Our survey and patrol customers want a long-range petrol drone that two people can bring in a van and fly from a field.
We need a twin-boom fixed-wing pusher airframe, delivered complete with engine and electrics.

1. Volume: 100 aircraft a year.
2. Span 4.45 m. It comes apart with hand tools, and no piece is longer than 2.9 m.
3. Payload 15 kg. A box of 250 x 220 x 150 mm goes in from above with the wings on.
4. Take-off mass 50 kg at most. Dry mass, without payload: 24 kg.
5. Five hours in the air with full payload, cruising at 115 km/h or more.
6. It balances, in the air and on its wheels, at any payload from nothing to 15 kg.
7. It bears 4 g in flight with a factor of 1.5, and a 3 g landing on the main wheels.
8. It works from short grass, turns round within 7.5 m between its outer wheel tracks, and can't strike its propeller in a tail-low landing.
9. It takes our stock engine (170 cc flat twin, 13 kW at 7,500 rpm, four M6 lugs at 60 x 110 mm) and our 27 L petrol tank (300 x 400 x 240 mm).
10. Controls run from 7.4 V and survive the loss of any one supply. Loss of control power stops the engine. The spark outlasts the fuel.
11. There is a bay for a customer's parachute, with two anchorages for 6 mm shackle pins that share a 2 kN opening pull.
12. It stands up to sun, rain and spilt petrol.

We have a general prototype and small-series works: machining, sheet metal, woodworking, plastics forming and moulding, printing and electronics, with foundries, forges and stockists nearby. We have no laminating room.

**Design reasoning**

Positions are in mm: x from the middle, y aft from the nose datum, z up from the floor.

## What 50 kg at 4 g means

Each half wing lifts 50 x 9.81 x 4 / 2 = 981 N. Spread by area, this acts about 0.865 m outside the wing root, so the root carries 849 N m. A 3 g landing puts 50 x 9.81 x 3 / 2 = 736 N on each main wheel. Full elevator at 130 km/h, with a tail lift coefficient of 0.6, gives 286 N, or 143 N on each boom.

## Choices that shape the aircraft

| Question | Chosen | Rejected, and why |
|---|---|---|
| Wing to pod | Carbon tube through the pod | Bolted spar fittings: 849 N m over 80 mm of depth is 10.6 kN. An 8 mm bolt in 4 mm plywood would bear at 330 MPa; birch takes about 40 |
| Tail | Two fins with a tailplane between | Inverted V: each surface serves pitch and yaw, so one jam costs both |
| Skins | Bought glass laminate for pod, wing and booms; formed ASA sheet for the tail | ASA throughout: too heavy. Own laminate: no laminating room. Injection moulding: very large tools for 100 sets a year |
| Balance | Removable nose plates | Moving batteries: all three, 1.15 kg, moved 0.3 m forward give 0.3 kg m; about 9 is needed |

## A wing that slides onto two tubes

The main joiner is 40 x 38 mm and 2,240 mm long. Alone it would carry 849,000 / 1,165 mm³ = 729 MPa at 4 g, over the roughly 600 MPa I allow. A bonded liner of 37.8 x 36 mm reaches 680 mm to each side and brings that to 413 MPa. With the weight of wing and booms taken off, and the rear joiner's share, I estimate 300 MPa at the root, and 450 at 6 g. But the lock-bolt hole at x 660 lies on the tension side and about triples the stress there: 3 x 475,000 / 2,054 mm³ = 694 MPa at 4 g. The bolts must move toward the joiner's ends.

Beyond the joiner, at x 1,120, the moment is about 225 N m. Carbon caps of 12 x 2 mm, 74 mm apart, carry 225 / 0.074 / 24 = 127 MPa.

A 20 mm rear joiner fixes the wing's angle. Torsion needs a closed box, so both skins are bonded to the rear spar ahead of flaps and ailerons. Balsa stringers and plywood ribs keep the thin sheet from buckling.

## Booms, tail and propeller

Each boom has a 40 x 38 mm carbon tube inside its oval skin. The tail load gives 143 N x 1,570 mm / 1,165 mm³ = 193 MPa in the tube alone. A plywood keel and formers tie it to skin and wing joiners.

The propeller is 711 mm across with 406 mm of pitch. At 7,500 rpm its tips move at 279 m/s; an 813 mm one would reach 319 m/s, close to the speed of sound. It clears each boom by 190 mm. The ventral fins touch the ground at about 12 degrees nose-up, the propeller only at about 20.

## Moving the surfaces

All twelve servos are one standard type of 2 N m rated. Moments assume 0.01 of hinge coefficient per degree, at 130 km/h (flap at 90).

| Surface | Needed at full deflection, N m | Rated, N m |
|---|---|---|
| Aileron, two servos | 1.9 | about 6 |
| Elevator, two servos | 3.2 | about 5 |
| Rudder, one | 0.8 | 1.9 |
| Flap, one | 0.7 | 4.2 |

Nose steering has 2.5 N m. With 49 N on the wheel, 15 mm of trail and a grip of 0.8, it needs 0.6. The stem turns in two bronze bushes in one bored head. The throttle has the twelfth servo.

## Standing on three wheels with an empty cabin

With the engine at the rear, the unballasted aircraft balances near y 1,610, behind its wheels at 1,400. Eight stainless plates of about 1 kg at y 148 bring this to about 1,290. The tank is centred at y 1,300, so burning fuel hardly shifts the balance. One plate comes off for each 0.98 x 1,142 / 640 = 1.75 kg of payload at y 650; at 15 kg none is left. The plates are austenitic because the compass is close behind them.

The main legs are one 7075-T6 arch, 6 mm thick. At its bolts it carries 736 N x 304 mm / 581 mm³ = 385 MPa, against a yield of about 500.

## Materials and processes for 100 sets

| Pieces | Material | Process, and what it asks |
|---|---|---|
| Pod, wing and boom skins | Glass laminate | Bought from an outside laminator |
| Tail skins; troughs of the control surfaces | ASA | Thermoforming: split lines, draft, rounded corners |
| Surface lids | ASA | Cut flat, so one face of each surface is plane |
| Frames, ribs, spars, floors | Birch plywood, 2 to 9 mm | Laser cut, slotted together; the nose frame's edge is milled to the taper |
| Tip caps, servo hatches | ASA | Printed |
| Hinge blocks, boom plugs | Spruce | Blocks sawn and drilled, plugs turned |
| Horns, anchor plates | 6061-T6 | Laser cut |
| Main arch | 7075-T6 | Laser cut, bent, polished |
| Nose leg and fork | 6061-T6 | Bent and drilled |
| Steering stem; head | 7075-T6; 6061-T6 | Turned |
| Ballast | Stainless 304 | Laser cut |

Bought: carbon tubes and strips, balsa, wheels, 608 bearings, bushes, servos, links, hinge points, engine group, propeller, batteries and avionics.

## Power, spark and fuel

Two 5 Ah packs and an alternator each feed the servo rail through a fuse and an ideal diode. Every servo socket has its own resettable fuse. The ignition has a separate 20 Ah pack: 20 x 0.8 / 1 A = 16 h. A hand switch and an isolated kill switch lie in series with it, so lost control power cuts the spark.

Leads pass over the tank, through the wing ribs behind the main joiner, and down the booms under the tube. Hoses run from the tank to the carburettor, a belly filling valve and a vent. Valve and vent lie only 200 mm ahead of the hot tailpipes and must move clear.

## Building and servicing it

Plywood for around tank and engine is varnished before gluing, and ASA inside the pod is painted, both with their glue faces masked. The plywood frame is glued first, then hulls and deck go over it, and the tank slides in from the cabin. The outer paint is on before petrol goes in. Wings, booms and tail are closed over their leads. Gear, engine, cowl and avionics follow. In the field the joiners go through the pod, then inner wings, booms with tailplane, and outer panels slide on and are bolted. Ballast goes in last; until then the tail must be propped.

Two chocks on a long line and scales for the three wheels are to be delivered with the aircraft, but aren't in the parts list yet. It is fuelled on the scales with its payload and nose plates aboard, and filling stops at 50 kg. The chocks hold the main wheels while the engine is started, and are pulled away by their line.

Each servo comes out with its hatch, except in steering and throttle. The nose cover comes off after two screws, and opens cabin, avionics and ballast. The batteries are under the avionics tray, which four more screws hold.

## Check against the brief

1. Volume: processes suit 100 a year; output to be tested, the laminator's too.
2. Span: met, at 4,450 mm. Transport: met in length only; the longest piece, a boom with its fin, is about 2,590 mm, if the main joiner is drawn out of the left panel; together they measure 3,345. The servo leads still need plugs at the wing and tail joints.
3. Payload and box: room met; the floor is 626 x 270 mm, at least 157 below the coaming. Beside the box the leads stay at least 113 mm from the middle, as at 90 mm the throttle's would hang 20 mm over a box 220 mm wide. Strength under 15 kg is to be tested.
4. Take-off mass: met only by limiting fuel. Dry mass: missed, at an estimated 28.6 kg against 24, or 36.4 kg with all eight nose plates. Formed sheet needs tubes and stringers that a laminate wouldn't. Pod, wing and boom skins must therefore come from an outside laminator, at a higher price, and take over the work of boom tubes, stringers and many ribs, as the sheet itself weighs only about 7.4 m² x 0.7 mm x 1.07 kg/L = 5.5 kg. Whether that saves the missing 4.6 kg, and how many nose plates it then takes, has to be worked out.
5. Endurance: missed. With 15 kg aboard only about 8.5 L fits within 50 kg, or 2 to 4 hours at an estimated 4 to 2 L/h. At 24 kg dry, (50 - 24 - 15) / 0.75 = 14.7 L would fit, which lasts five hours at 2.9 L/h; the real consumption has to be measured. A full tank must not be flown, so the loaded aircraft stands on scales while it is fuelled, and filling stops at 50 kg. Cruise: to be tested; the propeller's pitch speed is 183 km/h.
6. Balance: met by estimate, at 26 to 30% of the mean chord, if the payload is centred at y 650 and the plates are changed with it. The nose wheel carries only 8 to 9% with an empty cabin, a little light for steering; if it slips in taxi trials, the main wheels must move aft.
7. Flight loads: missed, as by hand the main joiner fails at its lock-bolt holes, which must move. Landing loads: to be tested. The arch's legs spread under load, so its 304 mm arm and its thickness must be worked out again. Glue lines, thin skins and the main joiner at its new holes need proof loading.
8. Turn: met, about 6.5 m of the 7.5 allowed, at 25 degrees of steering. Propeller clearance: met, as the ventral fins touch 8 degrees earlier. Grass: to be tested; there are no brakes, so chocks on a long line hold the wheels while the engine is started.
9. Engine and tank: met. The M6 mounts stand at 60 x 110 mm, and the 400 mm tank between frames 440 apart.
10. Supplies: met in layout; the fault cases are to be tested. Without the alternator the packs last about 45 minutes at 12 A, so it must land by then. The spark's 16 h outlast 27 L at 2 L/h, 13.5 h.
11. Parachute: missed. Bay and anchorages are there. Their bolts bear on the plywood at 1,000 / (2 x 5 x 4) = 25 MPa, but an opening pull aft bends each 3 mm plate at 1,000 x 31 / 30 mm³ = 1,033 MPa, against a yield of about 275. The plates must stand fore and aft; then the pull is to be tested. The lid is screwed down, and a release isn't in the model yet.
12. Weather and petrol: to be tested. Bare plywood would soak up spilt petrol, so the frames around tank and engine need a petrol-proof varnish. Petrol attacks ASA too, so whatever is ASA needs a petrol-proof two-pack paint outside, and inside the pod as well. The model names neither yet, nor the seal that the nose cover needs against rain.

The model that follows doesn't have the laminated skins yet: its pod, wings and booms are still ASA sheet, with the tubes, stringers and ribs which that needs. Please don't release it for building until the lighter skins and the changes named above are settled.

design.py (build123d, millimetres) builds the pieces and their assembly, and ends with product, the parts list, where each made piece names the folder of its shop programs. Part 1 of 5:

FILE: design.py
import math
from bisect import bisect
from collections import defaultdict
from functools import cache
from typing import NamedTuple

from build123d import *

# Twin-boom pusher drone with engine and electrics, trimmed to fly with its cabin empty; the tank is dry. x runs to the left wing tip, y aft from the nose, z up from the floor.


def tan(degrees):
    return math.tan(math.radians(degrees))


def sin(degrees):
    return math.sin(math.radians(degrees))


def cos(degrees):
    return math.cos(math.radians(degrees))


X, Y, Z = Vector(1, 0, 0), Vector(0, 1, 0), Vector(0, 0, 1)
UP, DOWN = (Align.CENTER, Align.CENTER, Align.MIN), (Align.CENTER, Align.CENTER, Align.MAX)

# ---------------------------------------------------------------- Skins and plywood
SKIN, INNER_SKIN = 0.6, 0.9  # outer panels and tailplane; the wing between pod and booms
TROUGH, AILERON_SKIN, LID = 0.7, 0.8, 0.6  # troughs of most control surfaces, and of the ailerons; their lids
POD_SKIN, TOP_SKIN, BOOM_SKIN = 0.8, 0.9, 0.6  # pod, nose cover and cowl; top cover; booms
STOUT_SKIN = 0.8  # tail cones, fins, and the outer panels' lower skins next to the booms; the extra thickness lies outside
SKIN_CORNER, TROUGH_CORNER = 2.5, 1.1  # radii inside the skins ahead of the hinges, and outside the control surfaces
BOND, FILLED_BOND = 0.1, 0.15  # glue lines: between cut faces, and against a curved or free-formed face
BUTT = 0.08  # half the glue line between the rims of two skins
PLAY = 0.2  # in slots and round tubes
DRAFT = 3
PLY, PLY_FLOOR, PLY_FRAME, PLY_THICK, PLY_HEAVY = 2, 3, 4, 6, 9  # birch plywood
STRINGER, STRINGER_PLAY = (3, 6), 0.15  # balsa strips on edge under the skins
TAPE, NOSE_TAPE, KEEL_TAPE = 0.3, 9, 22  # glass tape behind the seams: thick, how far aft of a leading edge, and wide in the belly

# ---------------------------------------------------------------- Wing
WING_Z, WING_NOSE, ROOT_CHORD = 677, 1122, 600
TIP_NOSE, TIP_CHORD = 1168, 420
ROOT_X, BOOM_X, BOOM_HALF, TIP_X, HALF_SPAN = 171, 582, 36, 2120, 2225
PANEL_GAP = 0.3
INNER_END, PANEL_X = BOOM_X - BOOM_HALF - PANEL_GAP, BOOM_X + BOOM_HALF + PANEL_GAP
EDGE = 1.2  # half the thickness of a trailing edge
# Aerofoils in per cent of the chord; each runs straight from its last ordinate to the trailing edge.
WING_UPPER = [(0, 0), (0.3, 1.35), (1.25, 2.85), (2.5, 4.05), (5, 5.7), (10, 7.85), (20, 10.2), (30, 11.1), (35, 11.2), (40, 11.1), (50, 10.4), (60, 9.1), (70, 7.2)]
WING_LOWER = [(0, 0), (0.3, 0.9), (1.25, 1.7), (2.5, 2.25), (5, 2.9), (10, 3.45), (20, 3.6), (35, 3.1)]
TAIL_FOIL = [(0, 0), (0.3, 0.7), (1.25, 1.4), (2.5, 1.95), (5, 2.65), (10, 3.45), (20, 4.2), (30, 4.4), (40, 4.25), (50, 3.75)]
# Tip cap: x, nose y, trailing edge y, share of the wing's thickness, droop.
TIP_ROWS = [(TIP_X + BOND, TIP_NOSE, TIP_NOSE + TIP_CHORD, 1, 0), (2150, 1180, 1595, 0.88, -2), (2180, 1218, 1606, 0.66, 0), (2205, 1285, 1618, 0.42, 12), (HALF_SPAN, 1400, 1628, 0.16, 32)]
TIP_WALL, TIP_HOLLOW_END, TIP_SOLID, TIP_ON_BED = 1.2, 2210, (5, 22), 40  # solid at nose and trailing edge
AILERON_X, AILERON_CHORDS, FLAP_CHORD, END_GAP = 950, (130, 72), 117, 3
SPAR_SHARE, CAP_SIZE = 35, (12, 2)  # main spar, in per cent of the chord, and its carbon caps
MAIN_TUBE, REAR_TUBE = (1296, WING_Z + 21), (1520, WING_Z + 17)  # y, z
MAIN_D, MAIN_BORE, MAIN_REACH = 40, 38, 1120  # carbon wing joiners
SLEEVE_WALL, SLEEVE_PLAY = 0.6, 0.2  # all sleeves are bonded in on one jig with two mandrels, which sets their pitch
MAIN_SLEEVE = MAIN_D + 2 * SLEEVE_WALL
SLEEVE_OVERRUN = 10
LOCK_X = 660  # bolt through sleeve and main joiner
LINER_BORE, LINER_REACH = 36, LOCK_X + 20  # a second tube, bonded into the main joiner where its moment is greatest
WING_BOLTS = [(1248, WING_Z + 18), (1570, WING_Z + 14)]  # y, z: through each boom
ROOT_BOLTS = [(1350, WING_BOLTS[0][1]), WING_BOLTS[1]]  # through the pod's sides, under the deck's opening
BOLT_SLEEVE = (8, 6)  # carbon tubes that keep the wing bolts from crushing a boom
CABLE_WAY, CABLE_WAY_D = (1386, WING_Z + 22), 18
SERVO_RIBS = [(1170, 1243), (1709, 1783)]  # a pair of ribs stands on each servo's frame
PANEL_RIBS = [(PANEL_X, PLY_FLOOR), (780, PLY), (AILERON_X - BUTT - PLY, PLY), (AILERON_X + BUTT, PLY), (MAIN_REACH, PLY_FRAME), *((x, PLY) for x in (*SERVO_RIBS[0], 1476, *SERVO_RIBS[1], 1950, TIP_X - PLY))]
REAR_D, REAR_BORE, REAR_REACH = 20, 18, sum(PANEL_RIBS[1]) - PLAY
REAR_SLEEVE = REAR_D + 2 * SLEEVE_WALL
INNER_RIBS = [320, 394]  # on the flap servo's frame
# Stringers in per cent of the chord: upper, lower, and lower ones that stop at the servo bays
INNER_STRINGERS = ((6, 13, 20, 27, 34, 41, 48, 55, 62, 69), (7, 14, 21, 28, 35, 42, 58, 65, 72), (50,))
PANEL_STRINGERS = ((7, 14, 21, 28, 43, 51, 59, 67), (9, 18, 27, 42, 49, 69), (59,))
RIB_MARGIN, NOTCHED_MARGIN = 7, 11  # round a rib's windows, without and with stringers

# ---------------------------------------------------------------- Pod
# y, half width, keel z, top z, then the lower and the upper corner as shares of the half width and of the height.
POD_ROWS = [
    (12, 9, 452, 474, 0.96, 0.46, 0.96, 0.5),
    (32, 42, 415, 513, 0.96, 0.45, 0.96, 0.52),
    (72, 78, 381, 561, 0.96, 0.42, 0.96, 0.55),
    (140, 120, 354, 619, 0.94, 0.39, 0.96, 0.58),
    (255, 161, 337, 680, 0.86, 0.35, 0.96, 0.59),
    (400, 182, 330, 716, 0.72, 0.31, 0.96, 0.56),
    (560, 187.5, 329, 727, 0.6, 0.27, 0.96, 0.52),
    (780, 184, 331, 723, 0.52, 0.24, 0.96, 0.45),
    (980, 178, 336, 720, 0.46, 0.22, 0.93, 0.34),
    (1090, 176, 339, 725, 0.44, 0.21, 0.7, 0.21),
    (1180, 176, 342, 734, 0.43, 0.2, 0.26, 0.075),
    (1290, 176, 345, 743, 0.42, 0.19, 0.04, 0.016),
    (1360, 176, 347, 744, 0.42, 0.19, 0.04, 0.016),
    (1480, 176, 351, 732, 0.42, 0.195, 0.04, 0.016),
    (1600, 176, 355, 707, 0.42, 0.21, 0.04, 0.016),
    (1715, 176, 360, 680, 0.42, 0.23, 0.04, 0.016),
    (1790, 176, 364, 677, 0.42, 0.235, 0.04, 0.016),
]
POD_LEAN, POD_WIDEST_Z, KEEL_RISE = 1.5, 450, 2  # draft of the sides and of the belly
SEAM_Z, SEAM_SLOPE = 516, 5  # the plane on which the nose cover lies; lengths "along" are measured in it
SEAM = Plane((0, 0, SEAM_Z), X, (0, -sin(SEAM_SLOPE), cos(SEAM_SLOPE)))
POD_END = 1728  # along
COVER_END, COVER_RADIUS, COVER_GAP = 1092, 204, 0.8  # the cover's rear edge, along; it meets the seam in a corner
SCOOP_AT, SCOOP_LENGTH, SCOOP_RADIUS, SCOOP_LIP = (179, 1780, 572), 236, 44, 4
TOP_COVER, TOP_COVER_HALF, TOP_COVER_GAP = (1310, 1719), 158, 0.1
TOP_SCREWS = ((137, 1350), (147, 1682))  # x, y
BATTEN_X, BATTEN_Y, BATTEN_DEPTH, BATTENS = 116, (1346, 1654), 12, 4  # under the top cover
DECK_OPENING, DECK_OPENING_SIZE = 1512, (250, 320)  # along; over the filler and the parachute bay
NOSE_FRAME, CABIN_FRAME, MID_FRAME, WING_FRAME, GEAR_FRAME, TANK_FRAME, FIREWALL = 120, 460, 775, 1090, 1396, 1534, 1708
POST = 18  # width of a frame's ring
RAIL_X, RAIL_TOP, RAIL_LAP = 53, 392, 12
CHEEK_Y, CRADLE_Z, GEAR_LAP = (200, 340), 408, 388  # the rails rise round the steering head, and under the tank, where they are halved with the gear frame
SIDE_TIES, TIE = [((CABIN_FRAME - 6, 421), (MID_FRAME + 12, 568)), ((MID_FRAME - 6, 421), (1160, 628))], 14  # y and z of both ends; width
KEEL_TAPE_Y, DRAINS, DRAIN_X, DRAIN = (250, FIREWALL - 1), (WING_FRAME + 13, TANK_FRAME + 13), 20, 6
FLOOR_HALF, SHELF_Z, BAY_Z, BAY_HALF = 135, 450, 562, 110
HAND_HOLES, HAND_HOLE_LENGTH = ((100, 22), (0, -100)), 142
PAYLOAD, PAYLOAD_Y = 15, 650  # kg, strapped to the cabin floor
BALLAST_SIZE, BALLAST_PLATES, BALLAST_Y = (130, 80, 12), 8, 148  # nose ballast in plates of 1 kg
BALLAST_STUDS, BALLAST_STUD_LENGTH, BALLAST_STUD_FOOT, BALLAST_HOLE = (35, -35), 120, 9, 5.5  # M5: x, length, how far under the shelf, and their holes in the plates
COAMING_FRONT, COAMING_WIDTH, COVER_FRAME_END, COVER_BOWS = 62, 20, 975, (450, 930)
COVER_TAB, COVER_SCREWS = (56, 39), [(16, 1060), (-16, 1060)]  # two screws lock the nose cover on its hooks
HOOKS, HOOK_SHANK, HOOK_TOE, MAGNET_AT, MAGNET_SIZE = (340, 730), 14, 10, 560, (12, 3)  # along
TRAY_SPAN, TRAY_HALF, TRAY_LAP = (225, 460), 105, 18  # along
ROOT_RIB_FOOT, ROOT_TENONS = (599, 624), ((610, 640), (632, 660))  # z at its front and at its rear
BLOCK_SIZE = (28, 22)  # screw blocks
ANCHOR_X, ANCHOR_BOLTS, ANCHOR_EYE, ANCHOR_SIZE = 110, (577, 603), 634, (20, 3)  # parachute anchors, with the z of their holes
TANK_Y, TANK_SIZE, TANK_CORNER, TANK_WALL = 1300, (300, 400, 240), 25, 1.8  # 27 litres
TANK_STRAPS, STRAP, STRAP_Z, FILLER_Y = (1136, 1355), (20, 1.5), 376, 1420
NIPPLES, NIPPLE_Y = {"fill": 25, "feed": 0, "vent": -25}, 1462  # x
BEARER, TANK_PAD = (30, 350), 3
TANK_Z = CRADLE_Z + PLY + TANK_PAD
SWITCH_AT, VENT_AT = (405, 505), (-35, 1640)  # ignition switch in the right side (y, z); tank vent in the belly (x, y), with the fuelling valve opposite

# Cowl: y, then points (x, z) from the keel round to the crown.
COWL_FRONT, COWL_BACK, THRUST_Z = 1725, 1992, 595
COWL_ROWS = [
    (1715, (0, 355), (56, 356.5), (110, 359.5), (157, 381), (178.5, 428), (179, 472), (178, 515), (176.5, 565), (175.5, 620), (168, 661), (136, 677), (68, 679), (0, 679.5)),
    (1760, (0, 358), (56, 359.5), (110, 362.5), (156, 384), (177, 429), (177.5, 472), (176.5, 515), (175, 565), (173.5, 617), (164, 656), (133, 672), (67, 675.5), (0, 676)),
    (1850, (0, 367), (50, 369), (96, 374), (138, 396), (157, 435), (162, 475), (169, 515), (172, 562), (170, 608), (156, 642), (124, 658), (64, 666), (0, 668)),
    (1930, (0, 380), (41, 382), (78, 388), (109, 407), (124, 442), (132, 479), (153, 513), (167, 556), (165, 597), (149, 625), (116, 640), (61, 652), (0, 658)),
    (1972, (0, 396), (35, 398), (65, 403), (90, 419), (103, 449), (112, 483), (141, 514), (162, 552), (161, 590), (145, 614), (112, 626), (58, 640), (0, 650)),
    (COWL_BACK, (0, 422), (28, 424), (52, 428), (71, 439), (82, 461), (94, 492), (132, 519), (155, 552), (155, 586), (140, 607), (108, 617), (55, 630), (0, 640)),
]
BOSS_FOOT, BOSS_END, BOSS_RADII, BOSS_HOLE = 1945, 2026, (58, 53), 56
OUTLET, OUTLET_CORNER = [(52, 520), (122, 526), (148, 556), (146, 602), (68, 602)], 14  # x, z
COWL_SCREW_Y, COWL_SCREW_Z, COWL_PAD, COWL_TAPER = 1752, (472, 506), (12, 2.35), 4  # pad: across and thick; degrees
COWL_BOW_Y, COWL_BOW_FOOT, COWL_BOW_HALF, COWL_BOW_SCREWS = 1726, 661.5, 140, [(100, 669), (-100, 669)]  # x, z
EXHAUST_HOLE, LINER_HOLE, LINER_Y = 50, 34, (1770, 1890)
BAFFLE, BAFFLE_Y, BAFFLE_WINDOW, BAFFLE_VENT = 0.5, 1896, (86, 80, 72), (515, 24)  # window: x, width, height; vent behind each silencer: z, diameter
BAFFLE_HOLE, BAFFLE_CIRCLE, BAFFLE_LEADS, BAFFLE_GAP, SEAL = 57, 70, 546, 3, (8, 5)

# ---------------------------------------------------------------- Booms and tail
BOOM_END, BOOM_RIDGE = 2925, 3
BOOM_SEAM_RAKE = 1.5  # the boom halves lie so much askew on their tool, which trims their ends
# y, half width, bottom z, top z, corner as shares of the half width and of the height.
BOOM_ROWS = [
    (1078, 5, 672, 688, 0.92, 0.46), (1094, 23, 642, 718, 0.92, 0.44), (1129, 33, 623, 746, 0.92, 0.36), (1200, BOOM_HALF, 615, 767, 0.92, 0.28), (1330, BOOM_HALF, 614, 774, 0.92, 0.26),
    (1720, BOOM_HALF, 619, 768, 0.92, 0.28), (2300, 34, 625, 755, 0.92, 0.33), (2900, 31, 630, 741, 0.98, 0.42), (2945, 31, 630, 741, 0.98, 0.42),
]
BOOM_FORMERS = [(1262, PLY_FLOOR), (1543, PLY_FLOOR), (1890, PLY), (2235, PLY), (2580, PLY), (BOOM_END - PLY_THICK / 2, PLY_THICK)]
BOOM_TUBE, BOOM_BORE, BOOM_TUBE_AT, BOOM_TUBE_LENGTH, BOOM_TUBE_DIP = 40, 38, (1250, 742), 1970, 1  # carbon backbone; y and z of its front end; degrees
PLUG_DEPTH, SPINE_FRONT = 18, 1300
DOUBLER_Y, DOUBLER_Z, KEEL_Y, KEEL_CHORD = (1228, 1592), (666, 727), (1150, 3380), 10
STRIP_SIZE, STRIP_Y = (6, 1), (1300, 2915)  # carbon strip on the keel's lower chord
# Fin, along its length: y, lower edge z, upper edge z, rounding below and above, half thickness of ventral fin, cone and fin.
FIN_ROWS = [
    (2905, 630, 741, 46, 46, 31, 31, 31), (2940, 630, 741, 46, 46, 31, 31, 31), (3000, 629, 749, 48, 53, 28, 30.5, 28), (3060, 627, 778, 50, 80, 21, 30, 25),
    (3120, 616, 826, 58, 100, 16, 28.5, 25), (3200, 581, 899, 62, 110, 14, 27, 25), (3330, 521, 1016, 60, 100, 13, 26, 25), (3410, 483, 1087, 56, 90, 13, 25, 23),
    (3455, 464, 1111, 50, 60, 13, 24, 19), (3510, 456, 1116, 44, 36, 13, 24, 16), (3618, 452, 1116, 44, 30, 13, 24, 16),
]
FOLD_Z, FIN_LEAN, FIN_TOP = 747, 13, 1116  # the fin leans outward from the fold
FIN_WEDGE, FIN_RAKE, VENTRAL_RAKE, RUDDER_CHORD = 5, 24, 20, 108
FIN_HEEL, WAIST_Y, VENTRAL_HEEL_Z = 3506, 3494, 676  # trailing edge: at the fold, at the waist, and where the ventral fin's begins
RUDDER_FOOT = FOLD_Z + 9
FIN_POST_Y, FIN_POST_Z, FIN_RIBS = 3249, (650, 1035), (128, 250)  # front spar: y at the fold, foot and tip; ribs, along the hinge
TAIL_Z, TAIL_NOSE, TAIL_CHORD, ELEVATOR_CHORD = 683, 2950, 548, 135
TAIL_HALF = INNER_END
STUB_CHORD, STUB_FLARE = 532, (2, 4.2, 9)
TAIL_SCREWS, TAIL_SCREW_LENGTHS = (3011, 3326), (80, 70)
TAIL_TUBE, TAIL_BORE, TAIL_RIBS, TAIL_CABLE_Y = 16, 14, (191, 265, TAIL_HALF - PLY - 1), 3150  # the first two ribs stand on a servo's frame
ELEVATOR_RIBS = (-390, -120, 0, 120, 390)  # x; they keep its skins flat between and beyond the horns' ribs
TAIL_STRINGERS = ((10, 22, 34, 46, 58), (10, 22, 34, 47), (58,))
INSERT_D, INSERT_LENGTH, INSERT_FLANGE, INSERT_LEAD, TAIL_SPACER = TAIL_BORE - BOND, 20, 1, 0.5, 12

# ---------------------------------------------------------------- Hinges, servos and links
KNUCKLE, SHANK, SHANK_LENGTH, SHANK_DIVE = 1.5, 4.5, 28, 10  # barbed hinge points; their shanks dive under the skins
HINGE_GAP, SHANK_HOLE, HINGE_BLOCK = KNUCKLE + FILLED_BOND, SHANK + 2 * BOND, (28, 12, 8)  # spruce blocks: reach from the hinge, depth, width
SERVO_CASE, SERVO_OUTPUT, SERVO_HOLES = (20, 40, 37), 10, (10, 48)  # standard size servo, with a 25-tooth spline of 6
LUG_LENGTH, LUG_DEPTH, LUG, NUT_PLATE = 54.5, 10, 2.5, (7, 3)
ARM_TOP, ARM_PLATE, LONG_ARM, SHORT_ARM = 7.5, 3, 24, 14
BALL_LENGTH, EYE_D, LINK_LENGTH, ROD_SETBACK = 7, 9, 20, 10  # M3 ball links
HATCH, HATCH_PLATE, HATCH_SCREW, HATCH_FRAME, HATCH_OPENING, HATCH_GAP = 68, 1.6, 29.5, 78, 60, 0.6
HATCH_CASE_X, POST_SIZE, HATCH_THREAD = 10, (8, 8, 19), 2.5
SERVO_HEIGHT = HATCH_PLATE / 2 + 0.3 + SERVO_CASE[0] / 2
LINK_X = HATCH_CASE_X + ARM_TOP + BALL_LENGTH / 2
HORN, HORN_TIP, HORN_DROP = 3, 4, 11
SHORT_LINK, MIDDLE_LINK, LONG_LINK = 70, 100, 180
SERVO_RATED, SERVO_STALL, SERVO_SPEED = 2.0, 3.5, 350  # N m and degrees a second

# ---------------------------------------------------------------- Landing gear
MAIN_Y, MAIN_WHEEL, NOSE_WHEEL, TYRES = 1400, 150, 124, (36, 30)
HUB_WIDTH, BEARING, AXLE, AXLE_SPACER, SPACER_D = 36, (8, 22, 7), 8, 6, 12  # 608 bearings
BEARING_PRESS = 0.04
ARCH, ARCH_TOP, ARCH_FLAT, ARCH_RADIUS, ARCH_TOE = 6, 343, 122, 235, 20
ARCH_Y, ARCH_FOOT = (1390, 1500), 52
ARCH_BOLT_X, ARCH_BOLT_Y = 80, (1415, 1475)
GEAR_PLATE_Z, GEAR_PLATE_HALF, GEAR_SPACER = 358, 103, 16
STEM_AT, STEM_RAKE, STEM_D, STEM_COLLAR, STEM_DOWEL, STEER_RANGE = (185, 334), 15, 12, 20, 7, 25  # raked, the axis meets the ground 15 ahead of the tyre
LEG, LEG_WIDTH, LEG_TAIL, LEG_REACH = 10, 22, 27, 38  # its top runs so far behind and ahead of the stem
LEG_BOW, LEG_FRONT, LEG_SWEEP, LEG_ANGLE = 85, 20, 190, 30
FORK, FORK_BEND, FORK_REACH, FORK_SCREW_X = 4, 12, 80, 5.5
FORK_INSIDE = HUB_WIDTH + 2 * AXLE_SPACER
BUSH, BUSH_FLANGE, BUSH_PRESS = (16, 12), (22, 3), 0.04
HEAD_D, HEAD_LENGTH, HEAD_FLANGE, HEAD_SEAT, HEAD_LEAD = 20, 68, (28, 3), 36, 0.5  # seat: above the leg
TENON = 26
TILLER, TILLER_HUB, TILLER_REACH = 6, 24, 30

# ---------------------------------------------------------------- Engine and propeller
STANDOFF, STANDOFF_D, ENGINE_LUGS, ENGINE_PLATE = 58, 12, (30, 55), 8
LARGE_WASHERS = {3: (3.2, 9, 0.8), 6: (6.4, 18, 1.6)}  # ISO 7093
ENGINE_Y, PAD_MARGIN = FIREWALL + PLY_THICK + PLY_FLOOR + LARGE_WASHERS[6][2] + STANDOFF, 12
CYLINDER_Y, STAGGER, CASE_D, CYLINDER_HALF, PLUG_X = 1838, 6, 70, 40, 158
HUB_Y, HUB_D, HUB_PILOT, HUB_CIRCLE = 2030, 44, 10, 32  # six M5 bolts round a pilot of 10
CARB_TOP, CARB_SIZE, CARB_SCREW, THROTTLE_DROP, THROTTLE_RANGE = 47, (44, 40, 38), 16, 62, 75
THROTTLE_FACE = CARB_SIZE[0] / 2 + 9
SILENCER_X, SILENCER_SIZE, SILENCER_SCREW, STUB_END = 84, (58, 92, 76), 32, 382
TAILPIPE, TAILPIPE_LENGTH, STUB_THREAD, TOMMY_HOLE = (25, 21), 60, (22, 1, 12), (4, 8)  # thread: size, pitch, length; hole: size, and from the mouth
ALTERNATOR_D, ALTERNATOR_SEAT, SET_SCREW = 80, (46, 10), (4, 6)
PROP_D, PROP_PITCH, PROP_HUB, PROP_POSE = 711, 406, (62, 26), 10  # 28 x 16 inch pusher
# Blade: radius, chord, thickness.
BLADE_ROWS = [(22, 38, 19), (60, 42, 14), (110, 50, 10.5), (170, 54, 8), (240, 49, 6), (300, 38, 4.2), (340, 27, 3), (PROP_D / 2, 19, 2)]
SPINNER_D, SPINNER_TIP, BACKPLATE, PROP_WASHER = 122, 2171, 4, 5

# ---------------------------------------------------------------- Electrics
PACK_SIZE, PACK_X, PACK_Y = (46, 138, 25), (-78, 0, 78), 390
IGNITION_PACK_SIZE = (PACK_SIZE[0], 148, 46)  # eight 21700 cells, 2S4P
PACKS = [("Ignition battery", IGNITION_PACK_SIZE), ("Battery", PACK_SIZE), ("Battery", PACK_SIZE)]  # from right to left
BOARD_SIZE, BOARD_HOLES, BOARD_ALONG, BOARD_SPACER, BOARD = (170, 90), (160, 80), 395, 6, 1.6
SERVO_PITCH, SERVO_ROW, SIGNAL_ROW, KILL_AT, KILL_PITCH = 7.62, 24, 4, (0, -26), 12
POWER_INLETS = {"pack 1": (-64, -30), "pack 2": (-38, -30), "alternator": (44, -30)}
AUTOPILOT_AT, RECEIVER_AT, GPS_AT = (0, 285), (-72, 285), (72, 285)  # x, along
AUTOPILOT_SIZE, RECEIVER_SIZE, GPS_SIZE = (50, 82, 16), (28, 47, 15), (54, 15)
IGNITION_AT, IGNITION_SIZE, REGULATOR_AT, REGULATOR_SIZE = (-70, 425), (70, 46, 26), (70, 425), (60, 46, 20)  # x, z: on the engine's side of the firewall
BOX_LUG = (6, 2)  # how far out their screws stand, and how thick their lugs are
FIREWALL_HOLES = {"ignition": (-70, 480), "alternator": (70, 480), "fuel": (0, 478)}  # x, z
GROMMET, WING_GROMMET, GROMMET_LIP = (9, 11.9, 16, PLY_THICK), (15, CABLE_WAY_D - BOND, 25, 3), 1.5  # bore, neck, flange and the neck's length
LEAD, OVER_TANK = 3, 664


# ================================================================ Outer form
def faired(rows, at, ease=lambda v: v):
    """The row at a station, on curves that pass through the given rows and never overshoot them."""
    marks = [ease(r[0]) for r in rows]
    k = min(max(bisect(marks, ease(at)) - 1, 0), len(rows) - 2)
    step = marks[k + 1] - marks[k]
    t = (ease(at) - marks[k]) / step

    def slope(i, c):
        rates = [(rows[j + 1][c] - rows[j][c]) / (marks[j + 1] - marks[j]) for j in (i - 1, i) if 0 <= j < len(rows) - 1]
        return 2 * rates[0] * rates[-1] / (rates[0] + rates[-1]) if rates[0] * rates[-1] > 0 else 0

    return [(1 + 2 * t) * (1 - t) ** 2 * rows[k][c] + t * t * (3 - 2 * t) * rows[k + 1][c] + t * (1 - t) * step * ((1 - t) * slope(k, c) - t * slope(k + 1, c)) for c in range(1, len(rows[0]))]


def inset(outline, at, wall, shift=0.0):
    """The points of outline(at) moved in by a wall measured square to the surface, for a section that lies shift further on."""
    points, before, after = outline(at), outline(at - 0.05), outline(at + 0.05)
    sides = [Vector(b[1] - a[1], a[0] - b[0]).normalized() for a, b in zip(points, points[1:])]
    out = []
    for k, (point, a, b) in enumerate(zip(points, before, after)):
        first, second = sides[max(k - 1, 0)], sides[min(k, len(sides) - 1)]
        mitre = (first + second) / (1 + first.dot(second))
        flare = (Vector(b) - Vector(a)).dot(mitre.normalized()) / 0.1
        moved = Vector(point) - mitre * (wall * math.hypot(1, flare) - shift * flare)
        out.append((moved.X, moved.Y))
    return out


def oval(half, bottom, top, low, high, lean=0, widest=0, keel=0, ridge=0):
    """Control points of half a section from keel to crown: belly, corner, flat side, corner, top."""
    def corner(start, apex, end):
        return [tuple(start)[:2], tuple(start + (apex - start) * 0.56)[:2], tuple(end + (apex - end) * 0.56)[:2], tuple(end)[:2]]

    foot, crown = Vector(0, bottom), Vector(0, top)
    chine, shoulder = (Vector(half - (z - widest) * tan(lean), z) for z in (bottom + half * tan(keel), top - half * tan(ridge)))
    side = shoulder - chine
    return [(0, bottom), *corner(chine + (foot - chine) * low[0], chine, chine + side * low[1]), *corner(shoulder - side * high[1], shoulder, shoulder + (crown - shoulder) * high[0]), (0, top)]


def oval_edges(points, place):
    """The edges of half a section; place turns (x, z) into a point."""
    p = [place(*point) for point in points]
    return [Edge.make_line(p[0], p[1]), Edge.make_bezier(*p[1:5]), Edge.make_line(p[4], p[5]), Edge.make_bezier(*p[5:9]), Edge.make_line(p[8], p[9])]


def oval_inset(outline, y, wall, shift=0.0):
    points = inset(outline, y, wall, shift)
    for end, beside in ((0, 1), (-1, -2)):
        (x0, z0), (x1, z1) = points[end], points[beside]
        points[end] = (0, z0 - x0 * (z1 - z0) / (x1 - x0))
    return points


def oval_loft(outline, stations, wall, nose):
    """A body along y, closed at its first station; with a wall, the room inside it."""
    wires = []
    for y in stations:
        shift = wall * max(1 - (y - stations[0]) / nose, 0) ** 2
        points = oval_inset(outline, y, wall, shift)
        halves = [oval_edges(points, lambda x, z: Vector(way * x, y + shift, z)) for way in (1, -1)]
        wires.append(Wire(halves[0] + [edge.reversed() for edge in halves[1][::-1]]))
    return Solid.make_loft(wires)


def pod_outline(y):
    half, bottom, top, *corners = faired(POD_ROWS, y, lambda v: math.sqrt(v - POD_ROWS[0][0] + 1))
    return oval(half, bottom, top, corners[:2], corners[2:], POD_LEAN, POD_WIDEST_Z, KEEL_RISE)


def pod_half_width(y, z, wall):
    """How far the pod's side lies from the middle, a wall further in."""
    p = [Vector(point) for point in oval_inset(pod_outline, y, wall)]
    corner = lambda a, b, c, d: [a * (1 - t) ** 3 + b * 3 * t * (1 - t) ** 2 + c * 3 * t * t * (1 - t) + d * t**3 for t in (k / 40 for k in range(41))]
    line = [p[0], *corner(*p[1:5]), *corner(*p[5:9]), p[9]]
    return max((a.X + (b.X - a.X) * (z - a.Y) / (b.Y - a.Y) for a, b in zip(line, line[1:]) if a.Y <= z < b.Y), default=0)


def pod_belly(x, y, wall):
    """The height of the belly at x, a wall further in."""
    low, high = POD_ROWS[6][2], POD_WIDEST_Z
    for _ in range(16):
        middle = (low + high) / 2
        low, high = (low, middle) if pod_half_width(y, middle, wall) > x else (middle, high)
    return high


def seat(body, outside, way):
    """The face of a body where a line from outside meets it, as a plane that looks outward."""
    point, normal = body.find_intersection_points(Axis(outside, way))[0]
    return Plane(point, Y - normal * normal.Y, normal if normal.dot(way) < 0 else -normal)


@cache
def pod_body(wall=0.0):
    stations = [POD_ROWS[0][0] - 1 + (1 + 1.28 * k) ** 2 for k in range(14)] + [*range(375, 1000, 55), *range(1030, POD_ROWS[-1][0], 47)]
    return oval_loft(pod_outline, stations, wall, nose=60)


def scoop_body(side, wall=0.0):
    """The hollow of the cooling air intake in the pod's side."""
    with BuildPart() as scoop:
        with BuildSketch(Plane.XY.shift_origin((side * SCOOP_AT[0], SCOOP_AT[1], 0)).offset(SCOOP_AT[2])):
            Ellipse(SCOOP_RADIUS + wall, SCOOP_LENGTH + wall)
            split(bisect_by=Plane.YZ, keep=Keep.TOP if side > 0 else Keep.BOTTOM)
        revolve(axis=Axis((side * SCOOP_AT[0], 0, SCOOP_AT[2]), (0, 1, 0)))
    return scoop.part


def boom_outline(y):
    half, bottom, top, *corner = faired(BOOM_ROWS, y, lambda v: math.sqrt(v - BOOM_ROWS[0][0] + 1))
    return oval(half, bottom, top, corner, corner, keel=BOOM_RIDGE, ridge=BOOM_RIDGE)


@cache
def boom_body(wall=0.0):
    nose, end = BOOM_ROWS[0][0] - 1, BOOM_ROWS[-1][0]
    return oval_loft(boom_outline, [nose + (1 + (math.sqrt(end - nose) - 1) * k / 35) ** 2 for k in range(36)], wall, nose=25)


def cowl_outline(y):
    row = faired([(r[0], *(v for point in r[1:] for v in point)) for r in COWL_ROWS], y, lambda v: -math.sqrt(COWL_BACK + 6 - v))
    return list(zip(row[::2], row[1::2]))


def cowl_ring(y, wall, place, shift=0.0):
    """A whole section of the cowl; place turns (x, z) into a point."""
    half = inset(cowl_outline, y, wall, shift)
    ring = [(0, half[0][1]), *half[1:-1], (0, half[-1][1]), *((-x, z) for x, z in half[-2:0:-1])]
    return Wire([Edge.make_spline([place(x, z) for x, z in ring], periodic=True, parameters=list(range(len(ring) + 1)))])


@cache
def cowl_body(wall=0.0):
    wires, reach = [], math.sqrt(COWL_BACK + 6 - COWL_ROWS[0][0])
    for k in range(15):
        y = COWL_BACK + 6 - (reach + (math.sqrt(6) - reach) * k / 14) ** 2
        shift = -wall * (k / 14) ** 6
        wires.append(cowl_ring(y, wall, lambda x, z: Vector(x, y + shift, z), shift))
    with BuildPart() as cowl:
        add(Solid.make_loft(wires))
        with BuildSketch(Plane.XY.offset(THRUST_Z)) as boss:
            Polygon((0, BOSS_FOOT), (BOSS_RADII[0] - wall, BOSS_FOOT), (BOSS_RADII[1] - wall, BOSS_END - wall), (0, BOSS_END - wall), align=None)
            fillet(boss.vertices().group_by(Axis.Y)[-1].sort_by(Axis.X)[-1], 5 - wall)
        revolve(axis=Axis((0, 0, THRUST_Z), (0, 1, 0)))
    return cowl.part


def foil_edges(table, chord, place, wall, end):
    """One side of an aerofoil, nose first, as a spline and a line; place turns (aft, out) into a point."""
    points = [Vector(a * chord / 100, b * chord / 100) for a, b in table]
    tail = Vector(chord, EDGE)
    ways = [Vector(0, 1), (tail - points[-1]).normalized()]
    marks = [math.sqrt(a) for a, _ in table]
    curve = Edge.make_spline(points, [ways[0] * (points[1].Y / marks[1]), ways[1] * (marks[-1] * chord / 50)], parameters=marks, scale=False)
    spots = [curve @ (k / 22) ** 2 for k in range(23)]
    along = [curve % (k / 22) ** 2 for k in range(23)]
    inner = [p + Vector(t.Y, -t.X) * wall for p, t in zip(spots, along)]
    last = inner[-1] + ways[1] * ((end - inner[-1].X) / ways[1].X)
    path = [place(p.X, p.Y) for p in inner]
    ends = [(place(p.X + w.X, p.Y + w.Y) - place(p.X, p.Y)).normalized() for p, w in zip((inner[0], inner[-1]), ways)]
    speeds = [curve.length / 22**2 * 0.9, curve.length * 2 / 22]
    return [Edge.make_spline(path, [e * s for e, s in zip(ends, speeds)], parameters=list(range(23)), scale=False), Edge.make_line(path[-1], place(last.X, last.Y))]


def foil_wire(upper, lower, chord, place, wall=0.0, end=None):
    """A whole aerofoil with a round trailing edge; with an end, it is cut off square there."""
    top = foil_edges(upper, chord, place, wall, end or chord - EDGE)
    bottom = foil_edges(lower, chord, lambda aft, out: place(aft, -out), wall, end or chord - EDGE)
    heel = Edge.make_line(top[1] @ 1, bottom[1] @ 1) if end else Edge.make_three_point_arc(top[1] @ 1, place(chord - wall, 0), bottom[1] @ 1)
    return Wire([*top, heel, bottom[1].reversed(), bottom[0].reversed()])


def wing_station(x):
    """Nose y and chord of the outer panel."""
    share = (x - PANEL_X) / (TIP_X - PANEL_X)
    return WING_NOSE + (TIP_NOSE - WING_NOSE) * share, ROOT_CHORD + (TIP_CHORD - ROOT_CHORD) * share


def wing_wire(x, nose, chord, wall=0.0):
    """The room inside the skins ends square."""
    return foil_wire(WING_UPPER, WING_LOWER, chord, lambda aft, out: Vector(x, nose + aft, WING_Z + out), wall, chord - wall - PLAY if wall > 0 else None)


@cache
def panel_body(wall=0.0):
    return Solid.make_loft([wing_wire(x, *wing_station(x), wall) for x in (PANEL_X - 10 - wall, TIP_X + 10 + wall)], ruled=True)


@cache
def inner_wing_body(wall=0.0):
    return Solid.extrude(Face(wing_wire(ROOT_X - 10 - wall, WING_NOSE, ROOT_CHORD, wall)), X * (INNER_END - ROOT_X + 20 + 2 * wall))


def tail_wire(x, wall=0.0):
    return foil_wire(TAIL_FOIL, TAIL_FOIL, TAIL_CHORD, lambda aft, out: Vector(x, TAIL_NOSE + aft, TAIL_Z + out), wall)


@cache
def tailplane_body(wall=0.0):
    return Solid.make_loft([tail_wire(side * (TAIL_HALF + 10 + wall), wall) for side in (-1, 1)], ruled=True)


TIP_BED = Plane((TIP_X + BOND, TIP_NOSE + TIP_CHORD / 2, WING_Z), (0, cos(TIP_ON_BED), sin(TIP_ON_BED)), X)  # a tip cap stands on its root, corner to corner


def ordinate(table, chord, share):
    return faired([*table, (100, 100 * EDGE / chord)], share, math.sqrt)[0] * chord / 100


def tip_station(x):
    """Nose y, chord, height of the chord line, and both sides of the aerofoil."""
    nose, tail, share, droop = faired(TIP_ROWS, x)
    return nose, tail - nose, WING_Z - droop, [[(a, b * share) for a, b in table] for table in (WING_UPPER, WING_LOWER)]


def tip_body():
    wires = []
    for x in (HALF_SPAN - (HALF_SPAN - TIP_BED.origin.X) * (1 - k / 16) ** 1.5 for k in range(17)):
        nose, chord, z, tables = tip_station(x)
        wires.append(foil_wire(*tables, chord, lambda aft, out: TIP_BED.to_local_coords(Vector(x, nose + aft, z + out))))
    return Solid.make_loft(wires)


def tip_z(x, y, way):
    """The height of the cap's upper (1) or lower face (-1)."""
    nose, chord, z, tables = tip_station(x)
    return z + way * ordinate(tables[way < 0], chord, 100 * (y - nose) / chord)


def tip_room(x, place, gap=0.0):
    """A section of the cap's hollow; place turns (y, z) into a point."""
    nose, chord = tip_station(x)[:2]
    run = (x - TIP_X) / (TIP_HOLLOW_END - TIP_X)
    front, back = nose + TIP_SOLID[0] * (1 + 3 * run**3), nose + chord - TIP_SOLID[1] * (1 + 2 * run**2)

    def inside(y, way):
        slopes = (tip_z(x + 0.5, y, way) - tip_z(x - 0.5, y, way), tip_z(x, y + 0.5, way) - tip_z(x, y - 0.5, way))
        return place(y, tip_z(x, y, way) - way * (TIP_WALL + gap) * math.hypot(1, *slopes))

    top, bottom = (Edge.make_spline([inside(front + (back - front) * (k / 14) ** 1.5, way) for k in range(15)], parameters=list(range(15))) for way in (1, -1))
    return Wire([top, Edge.make_line(top @ 1, bottom @ 1), bottom.reversed(), Edge.make_line(bottom @ 0, top @ 0)])


def softest(a, b, blend):
    """The smaller of two sizes, with the change from one to the other rounded off."""
    return min(a, b) - max(blend - abs(a - b), 0) ** 2 / (4 * blend)


def fin_trailing_edge(z):
    upper, lower = FIN_HEEL + (z - FOLD_Z) * tan(FIN_RAKE), WAIST_Y + (VENTRAL_HEEL_Z - z) * tan(VENTRAL_RAKE)
    return -softest(softest(-upper, -WAIST_Y, 10), -lower, 16)


def fin_wedge(y, z):
    return EDGE + (fin_trailing_edge(z) - y) * tan(FIN_WEDGE)


def fin_half(y, z):
    """Half the thickness of tail cone, fin and ventral fin; it sinks below nothing behind the trailing edge."""
    bottom, top, round_low, round_high, ventral, cone, fin = faired(FIN_ROWS, y)
    blade = ventral if z < TAIL_Z else fin
    full = blade + (cone - blade) * math.exp(-(((z - TAIL_Z) / 62) ** 2))
    edge = 1 - min((z - bottom) / round_low, (top - z) / round_high, 1)
    return softest((full + 2.5) * math.sqrt(max(1 - edge**2, 0)) - 2.5, fin_wedge(y, z), 3)


def fin_room(y, z, glue=FILLED_BOND):
    """Half the width that is free for wood inside the skin."""
    slopes = (fin_half(y + 0.5, z) - fin_half(y - 0.5, z), fin_half(y, z + 0.5) - fin_half(y, z - 0.5))
    return fin_half(y, z) - (BOOM_SKIN + glue) * math.hypot(1, *slopes)


def fin_outline(y):
    bottom, top = faired(FIN_ROWS, y)[:2]
    below, above = TAIL_Z - 6, TAIL_Z - 6 + (top - bottom) / 24
    heights = [bottom + (below - bottom) * (1 - cos(90 * k / 15)) for k in range(16)] + [top - (top - above) * (1 - cos(90 * k / 22)) for k in range(22, -1, -1)]
    return [(fin_half(y, z), z) for z in heights]


@cache
def fin_body(side, wall=0.0, lean=0):
    """One half of the tail body about the boom's middle plane, sheared outward from the fold by lean."""
    wires = []
    for y in range(FIN_ROWS[0][0], FIN_ROWS[-1][0] + 1, 23):
        half = inset(fin_outline, y, wall)
        points = [Vector(side * x + (z - FOLD_Z) * tan(lean), y, z) for x, z in [*half, (-30, half[-1][1]), (-30, half[0][1])]]
        skirt = [points[-3], points[-2], points[-1], points[0]]
        wires.append(Wire([Edge.make_spline(points[:-2], parameters=list(range(len(half)))), *(Edge.make_line(a, b) for a, b in zip(skirt, skirt[1:]))]))
    return Solid.make_loft(wires)


def stub_body(wall=0.0):
    """The tailplane's root fairing on the inner side of the left tail cone."""
    wires = []
    for x, flare in ((wall - BOOM_HALF, STUB_FLARE[0]), (-BOOM_HALF / 2, STUB_FLARE[1]), (4 + wall, STUB_FLARE[2])):
        wires.append(foil_wire(TAIL_FOIL, TAIL_FOIL, STUB_CHORD, lambda aft, out: Vector(x, TAIL_NOSE + aft, TAIL_Z + out), wall - flare))
    stub = Solid.make_loft(wires)
    return stub if wall else stub.fillet(1.5 * STOUT_SKIN, stub.faces().sort_by(Axis.X)[0].edges())

# ================================================================ Control surfaces and their linkages
class Surface(NamedTuple):
    """A flap, aileron, elevator or rudder: a formed trough under a flat lid, hinged at the lid's front edge."""
    frame: Plane  # the lid's outer face, x along the hinge and y aft; the rest is given in it
    corners: list  # hinge root, hinge tip, trailing tip, trailing root
    far: Plane  # the face opposite the lid
    wall: float  # angle of the fixed wall ahead of the hinge
    travel: tuple  # degrees toward the lid and away from it
    hinges: tuple
    links: tuple  # where each pushrod lies along the hinge
    link: float  # its length
    horn_aft: float = 10
    lean: float = 0  # of the servo arm at neutral
    inside: bool = False  # the linkage runs inside the skin
    skin: float = SKIN  # of the fixed part ahead of it
    shell: float = TROUGH  # of its own trough
    ribs: tuple = ()  # along the hinge, besides the one at each horn

    @property
    def bevel(self):
        return self.wall + self.travel[1] + DRAFT

    def leaf(self, angle, along=0):
        """On the hinge line, turned so that y is square to a wall at that angle."""
        return Plane((along, 0, -KNUCKLE), X, (0, -sin(angle), cos(angle)))

    def shank(self, along, way):
        """On the hinge line, with z along the fixed (-1) or the moving shank (1) of a hinge point."""
        return Plane((along, 0, -KNUCKLE), X, (0, way * cos(SHANK_DIVE), -sin(SHANK_DIVE)))

    def depth(self, along, aft):
        """z of the far face."""
        return self.far.origin.Z - (Vector(along, aft, self.far.origin.Z) - self.far.origin).dot(self.far.z_dir) / self.far.z_dir.Z


def placed(frame, plane):
    """A plane that is given in a frame, in the frame's own surroundings."""
    turn = lambda v: frame.x_dir * v.X + frame.y_dir * v.Y + frame.z_dir * v.Z
    return Plane(frame.origin + turn(plane.origin), turn(plane.x_dir), turn(plane.z_dir))


def surface(lid, far, square, draft, **rest):
    """lid: its four corners; far: three points of the other face; square: the normal of the chord plane."""
    frame = Plane(lid[0], lid[1] - lid[0], (lid[1] - lid[0]).cross(lid[3] - lid[0]))
    a, b, c = (frame.to_local_coords(p) for p in far)
    normal = (b - a).cross(c - a).normalized()
    wall = math.degrees(math.atan2(-square.dot(frame.y_dir), square.dot(frame.z_dir))) + draft
    corners = [Vector(p.X, p.Y) for p in map(frame.to_local_coords, lid)]
    return Surface(frame, corners, Plane(a, z_dir=normal if normal.Z < 0 else -normal), wall, **rest)


def foil_point(table, x, nose, chord, z, ahead, way=1):
    """A point on the straight rear part of an aerofoil, ahead of the trailing edge."""
    share, height = table[-1]
    return Vector(x, nose + chord - ahead, z + way * (EDGE + ahead * (height * chord / 100 - EDGE) / (chord * (1 - share / 100))))


def wing_surface(tables, z, root, tip, **rest):
    """root and tip: x, nose y, wing chord, and the surface's own chord."""
    point = lambda side, end, share: foil_point(tables[side], *end[:3], z, end[3] * share, 1 - 2 * side)
    return surface([point(0, root, 1), point(0, tip, 1), point(0, tip, 0), point(0, root, 0)], [point(1, root, 0), point(1, tip, 0), point(1, root, 1)], Z, DRAFT, **rest)


def fin_point(z, ahead, side):
    return Vector(side * (EDGE + ahead * tan(FIN_WEDGE)) + (z - FOLD_Z) * tan(FIN_LEAN), FIN_HEEL + (z - FOLD_Z) * tan(FIN_RAKE) - ahead, z)


FIN_NORMAL = Vector(cos(FIN_LEAN), 0, -sin(FIN_LEAN))
FLAP = wing_surface((WING_UPPER, WING_LOWER), WING_Z, *((x, WING_NOSE, ROOT_CHORD, FLAP_CHORD) for x in (ROOT_X + END_GAP, INNER_END - END_GAP)),
                    travel=(0, 35), hinges=(35, 160, 335), links=(205,), link=LONG_LINK, horn_aft=14, lean=28, skin=INNER_SKIN)
AILERON = wing_surface((WING_UPPER, WING_LOWER), WING_Z, *((x, *wing_station(x), chord) for x, chord in zip((AILERON_X + END_GAP, TIP_X - END_GAP), AILERON_CHORDS)),
                       travel=(20, 15), hinges=(40, 310, 580, 850, 1120), links=(280, 820), link=MIDDLE_LINK, horn_aft=6, lean=-5, shell=AILERON_SKIN)
ELEVATOR = wing_surface((TAIL_FOIL, TAIL_FOIL), TAIL_Z, *((x, TAIL_NOSE, TAIL_CHORD, ELEVATOR_CHORD) for x in (END_GAP - TAIL_HALF, TAIL_HALF - END_GAP)),
                        travel=(20, 20), hinges=tuple(TAIL_HALF - END_GAP + x for x in (-420, -140, 140, 420)), links=(TAIL_HALF - END_GAP + 250,), link=MIDDLE_LINK, horn_aft=6,
                        ribs=tuple(TAIL_HALF - END_GAP + x for x in ELEVATOR_RIBS))
RUDDER = surface([fin_point(z, ahead, -1) for z, ahead in ((RUDDER_FOOT, RUDDER_CHORD), (FIN_TOP, RUDDER_CHORD), (FIN_TOP, 0), (RUDDER_FOOT, 0))],
                 [fin_point(RUDDER_FOOT, 0, 1), fin_point(FIN_TOP, 0, 1), fin_point(RUDDER_FOOT, RUDDER_CHORD, 1)], -FIN_NORMAL, 0,
                 travel=(25, 25), hinges=(24, 200, 350), links=(62,), link=SHORT_LINK, inside=True, skin=BOOM_SKIN)
RUDDER_HORN = 13
HORN_FOOT = (30, 9)  # of a rudder's horn, bonded along the rib inside the trough: long and deep


class Linkage(NamedTuple):
    hatch: Plane  # on the skin, z into the wing; all in the surface's frame
    axis: Vector  # of the servo, in the pushrod's plane
    arm: Vector  # the ball on the servo arm
    horn: Vector  # the ball on the horn


def linkage(s, along):
    if s.inside:
        way, inward, reach, skin = -X, -Z, SHORT_ARM, Vector(along, 0, HATCH_PLATE / 2 - BOND - s.skin)
        horn = Vector(along, 0, -KNUCKLE - RUDDER_HORN)
    else:
        way, inward, reach = X, -Vector(0, s.far.z_dir.Y, s.far.z_dir.Z).normalized(), -LONG_ARM
        skin = Vector(along, 0, s.depth(along - LINK_X, 0) + abs(s.far.z_dir.X) * (HATCH_FRAME / 2 + 4) + s.skin + BOND - HATCH_PLATE / 2)
    aft = inward.cross(way)
    if not s.inside:
        horn = skin + aft * (s.horn_aft - (skin + Z * KNUCKLE).dot(aft)) - inward * HORN_DROP
    axis = skin + inward * SERVO_HEIGHT
    arm = axis + inward * reach * cos(s.lean) + aft * abs(reach) * sin(s.lean)
    slide = aft * ((horn - arm).dot(aft) - math.sqrt(s.link**2 - (horn - arm).dot(inward) ** 2))
    return Linkage(Plane(skin + slide - aft * SERVO_OUTPUT - way * LINK_X, way, inward), axis + slide, arm + slide, horn)


def hatch_opening(s, along, pull):
    """The opening round a servo hatch, as a face square to the skin's pull."""
    hatch = placed(s.frame, linkage(s, along).hatch)
    with BuildSketch(Plane(hatch.origin, hatch.x_dir - pull * hatch.x_dir.dot(pull), pull)) as opening:
        RectangleRounded(HATCH + 2 * HATCH_GAP, HATCH + 2 * HATCH_GAP, 3.5)
    return opening.sketch.face()


def fixed_wall(s, wall=0.0, lower=False):
    """The wall ahead of a hinge, looking aft. The lower skin's leans the other way, and is bonded along the foot of the rear spar: this closes the torsion box."""
    leaf = placed(s.frame, s.leaf(s.wall))
    origin, normal = leaf.origin - leaf.y_dir * HINGE_GAP, leaf.y_dir
    if lower:
        root, tip = (origin + leaf.x_dir * along + leaf.z_dir * rear_spar_foot(s, along) for along in (0, s.corners[1].X))
        origin, normal = root, (Z + Y * tan(DRAFT)).cross(tip - root).normalized()
    return Plane(origin - normal * wall, z_dir=normal)


def trough_form(s, wall=0.0):
    """The trough as a solid wedge that runs on above its rim; with a wall, the room inside."""
    root, tip, trailing_tip, trailing_root = s.corners
    bevel = s.leaf(s.bevel)
    faces = [s.far, Plane(bevel.origin + bevel.y_dir * HINGE_GAP, z_dir=-bevel.y_dir)]
    for a, b in ((tip, trailing_tip), (trailing_tip, trailing_root), (trailing_root, root)):
        faces.append(Plane(a, z_dir=(b - a).normalized().cross(Z) * cos(DRAFT) - Z * sin(DRAFT)))
    with BuildPart() as form:
        with Locations((tip.X / 2, 60, 2 + wall)):
            Box(tip.X + 200, 300, 80, align=(Align.CENTER, Align.CENTER, Align.MAX))
        for face in faces:
            split(bisect_by=face.offset(-wall), keep=Keep.BOTTOM)
        if not wall:
            fillet([edge for edge in form.edges() if edge.center().Z < 1.9], TROUGH_CORNER)
    return form.part


def horn_station(s, along):
    """Where the horn's plate begins along the hinge, and where the rib beside it does."""
    return (along + BALL_LENGTH / 2, along + BALL_LENGTH / 2 + HORN + BOND) if s.inside else (along - BALL_LENGTH / 2 - HORN, along - BALL_LENGTH / 2 - HORN - BOND - PLY)


def ridge(s, along, wall=0.0):
    """y and z of the edge between bevel and far face."""
    aft = 0
    for _ in range(30):
        depth = s.depth(along, aft) - wall / s.far.z_dir.Z
        aft = (HINGE_GAP + wall - (depth + KNUCKLE) * sin(s.bevel)) / cos(s.bevel)
    return aft, depth


def horn_tang(s, along):
    aft = ridge(s, along)[0]
    return (aft - 9.5, aft - 2.5) if s.inside else (aft + 4, aft + 26)


def trough_slots(s):
    """For the horns, and for the shanks of the hinges."""
    stations = [*s.links, *(s.corners[1].X - along for along in s.links if s is ELEVATOR)]
    with BuildSketch() as slots:
        for k, along in enumerate(stations):
            front, back = horn_tang(s, along)
            middle = horn_station(s, along)[0] + HORN / 2 if k < len(s.links) else along + (BALL_LENGTH + HORN) / 2
            with Locations((middle, (front + back) / 2)):
                RectangleRounded(HORN + 2 * PLAY, back - front + 2, 1.3)
        slant = s.bevel + SHANK_DIVE
        reach = (HINGE_GAP + s.shell + SHANK_HOLE / 2 * sin(slant)) / cos(slant) + PLAY
        with Locations(*((along, reach / 2 - 1) for along in s.hinges)):
            RectangleRounded(SHANK_HOLE + 2 * PLAY, reach + 2, 1.3)
    return slots.sketch


def trough(s):
    with BuildPart() as part:
        add(trough_form(s))
        split(bisect_by=Plane.XY.offset(-LID - FILLED_BOND), keep=Keep.BOTTOM)
        add(trough_form(s, s.shell), mode=Mode.SUBTRACT)
        extrude(trough_slots(s), amount=-60, mode=Mode.SUBTRACT)
    return part.part


def lid(s):
    root, tip, trailing_tip, trailing_root = s.corners
    with BuildPart() as part:
        with BuildSketch():
            Polygon(root + (trailing_root - root) * (HINGE_GAP / trailing_root.Y), tip + (trailing_tip - tip) * (HINGE_GAP / trailing_tip.Y), trailing_tip, trailing_root, align=None)
            with Locations(*((along, 0) for along in s.hinges)):
                Rectangle(SHANK_HOLE, 2 * (LID + SHANK_HOLE / 2 - KNUCKLE) / tan(SHANK_DIVE), mode=Mode.SUBTRACT)
        extrude(amount=LID)
    return part.part


def surface_rib(s, along):
    start, inside, top = horn_station(s, along)[1], s.shell + BOND, -LID - BOND
    corner = max((ridge(s, x, inside) for x in (start, start + PLY)), key=lambda p: p[1])
    floor = lambda aft: max(s.depth(x, aft) for x in (start, start + PLY)) - inside / s.far.z_dir.Z
    end = corner[0] + (top - 3 - corner[1]) / (floor(1) - floor(0))
    with BuildPart() as rib:
        with BuildSketch():
            Polygon(((HINGE_GAP + inside - (top + KNUCKLE) * sin(s.bevel)) / cos(s.bevel), top), corner, (end, floor(end)), (end, top), align=None)
        extrude(amount=PLY)
    return rib.part


def block_bore(way):
    """The axis of a shank in its block's own coordinates."""
    return Plane((0, -KNUCKLE, HINGE_BLOCK[2] / 2), z_dir=(way * cos(SHANK_DIVE), -sin(SHANK_DIVE), 0))


def hinge_block(s, way):
    """Takes a hinge's shank, against the rear spar (-1) or the trough's bevel (1)."""
    reach, deep, wide = HINGE_BLOCK
    if way > 0:
        angle, ahead, top = s.bevel, HINGE_GAP + s.shell + BOND, -LID - BOND
    else:
        angle, ahead, top = s.wall, -HINGE_GAP - BOND - (PLY_FRAME if s.inside else s.skin + BOND + PLY), -s.skin - BOND
    face = lambda z: ((ahead - (z + KNUCKLE) * sin(angle)) / cos(angle), z)
    with BuildPart() as block:
        with BuildSketch():
            Polygon(*[face(top), face(-deep), (way * reach, -deep), (way * reach, top)][::way], align=None)
        extrude(amount=wide)
        with Locations(block_bore(way)):
            Cylinder(SHANK_HOLE / 2, 3 * reach, mode=Mode.SUBTRACT)
    return block.part


def make_fixed_block(s):
    return hinge_block(s, -1)


def make_moving_block(s):
    return hinge_block(s, 1)


def fixed_shanks(s):
    return [placed(s.frame, s.shank(along, -1)) for along in s.hinges]


def shank_holes(s):
    with Locations(*fixed_shanks(s)):
        Cylinder(SHANK_HOLE / 2, SHANK_LENGTH, mode=Mode.SUBTRACT)


def shank_notches(s):
    """In the edge of a rear spar."""
    with Locations(*((along, 0) for along in s.hinges)):
        Rectangle(SHANK_HOLE, SHANK_HOLE + 2, mode=Mode.SUBTRACT)


def horn_ball(s, along):
    ball = linkage(s, along).horn
    return Vector(ball.Y, ball.Z)


def horn(s, along):
    front, back = horn_tang(s, along)
    ball, top = horn_ball(s, along), -LID - BOND
    face = lambda aft: max(s.depth(along, aft), (HINGE_GAP - aft * cos(s.bevel)) / sin(s.bevel) - KNUCKLE)
    roots = Vector(front, face(front) - 2.5), Vector(back, face(back) - 2.5)
    flanks = [ball + (root - ball).normalized().rotate(Axis.Z, turn) * HORN_TIP for root, turn in zip(roots, (75, -75))]
    with BuildPart() as part:
        with BuildSketch():
            Polygon((front, top), roots[0], flanks[0], ball, flanks[1], roots[1], (back, top), align=None)
            if s.inside:
                with Locations((front, top)):
                    Rectangle(*HORN_FOOT, align=(Align.MIN, Align.MAX))
            with Locations(ball):
                Circle(HORN_TIP)
                Circle(3 / 2, mode=Mode.SUBTRACT)  # M3
        extrude(amount=HORN)
    return part.part


def laid_on(plane, part):
    """The same piece in the coordinates of the plane that its rim lies on."""
    with BuildPart() as local:
        add(plane.to_local_coords(part))
    return local.part


def mirrored(part):
    with BuildPart() as other:
        add(part)
        mirror(about=Plane.YZ, mode=Mode.REPLACE)
    return other.part


@cache
def make_flap_trough():
    return trough(FLAP)


@cache
def make_left_aileron_trough():
    return trough(AILERON)


def make_right_aileron_trough():
    return mirrored(make_left_aileron_trough())


def make_elevator_trough():
    return trough(ELEVATOR)


@cache
def make_left_rudder_trough():
    return trough(RUDDER)


def make_right_rudder_trough():
    return mirrored(make_left_rudder_trough())


def make_flap_lid():
    return lid(FLAP)


def make_aileron_lid():
    return lid(AILERON)


def make_elevator_lid():
    return lid(ELEVATOR)


def make_rudder_lid():
    return lid(RUDDER)


def make_flap_rib():
    return surface_rib(FLAP, FLAP.links[0])


def make_aileron_rib(number):
    return surface_rib(AILERON, AILERON.links[number - 1])


def make_elevator_rib():
    return surface_rib(ELEVATOR, ELEVATOR.links[0])


def make_rudder_rib():
    return surface_rib(RUDDER, RUDDER.links[0])


def make_flap_horn():
    return horn(FLAP, FLAP.links[0])


def make_aileron_horn(number):
    return horn(AILERON, AILERON.links[number - 1])


def make_elevator_horn():
    return horn(ELEVATOR, ELEVATOR.links[0])


def make_rudder_horn():
    return horn(RUDDER, RUDDER.links[0])


def hatch(slotted):
    """A flush cover that carries its servo on two posts."""
    post_y = SERVO_HOLES[1] / 2 + 0.3
    with BuildPart() as part:
        with BuildSketch(Plane.XY.offset(-HATCH_PLATE / 2)):
            RectangleRounded(HATCH, HATCH, 3)
            with GridLocations(2 * HATCH_SCREW, 2 * HATCH_SCREW, 2, 2):
                Circle((HATCH_THREAD + 2 * PLAY) / 2, mode=Mode.SUBTRACT)
            if slotted:
                with Locations((HATCH_CASE_X + ARM_TOP - ARM_PLATE / 2, 0)):
                    SlotOverall(56, ARM_PLATE + 1.6, rotation=90, mode=Mode.SUBTRACT)
        extrude(amount=HATCH_PLATE)
        with Locations(*((HATCH_CASE_X - LUG_DEPTH, y, HATCH_PLATE / 2) for y in (-post_y, post_y))):
            Box(*POST_SIZE, align=(Align.MAX, Align.CENTER, Align.MIN))
        with BuildSketch(Plane.YZ.offset(HATCH_CASE_X - LUG_DEPTH)):
            with Locations((0, SERVO_HEIGHT)), GridLocations(SERVO_HOLES[1], SERVO_HOLES[0], 2, 2):
                Circle(2.3 / 2)
        extrude(amount=-POST_SIZE[0], mode=Mode.SUBTRACT)
    return part.part


def make_servo_hatch():
    return hatch(slotted=True)


def make_fin_hatch():
    return hatch(slotted=False)


def make_hatch_frame():
    """Bonded inside the skin, with a T-nut for each of the hatch's screws."""
    with BuildPart() as frame:
        with BuildSketch():
            RectangleRounded(HATCH_FRAME, HATCH_FRAME, 3)
            with BuildSketch(mode=Mode.SUBTRACT) as opening:
                Rectangle(HATCH_OPENING, HATCH_OPENING)
                chamfer(opening.vertices(), 10)
            with GridLocations(2 * HATCH_SCREW, 2 * HATCH_SCREW, 2, 2):
                Circle((T_NUTS[HATCH_THREAD][0] + BOND) / 2, mode=Mode.SUBTRACT)
        extrude(amount=PLY_FLOOR)
    return frame.part


# ================================================================ Wing
def holes(places, d):
    with Locations(*places):
        Circle(d / 2, mode=Mode.SUBTRACT)


def window(corners, radius):
    with BuildSketch() as cut:
        Polygon(*corners, align=None)
        fillet(cut.vertices(), radius)
    add(cut.sketch, mode=Mode.SUBTRACT)
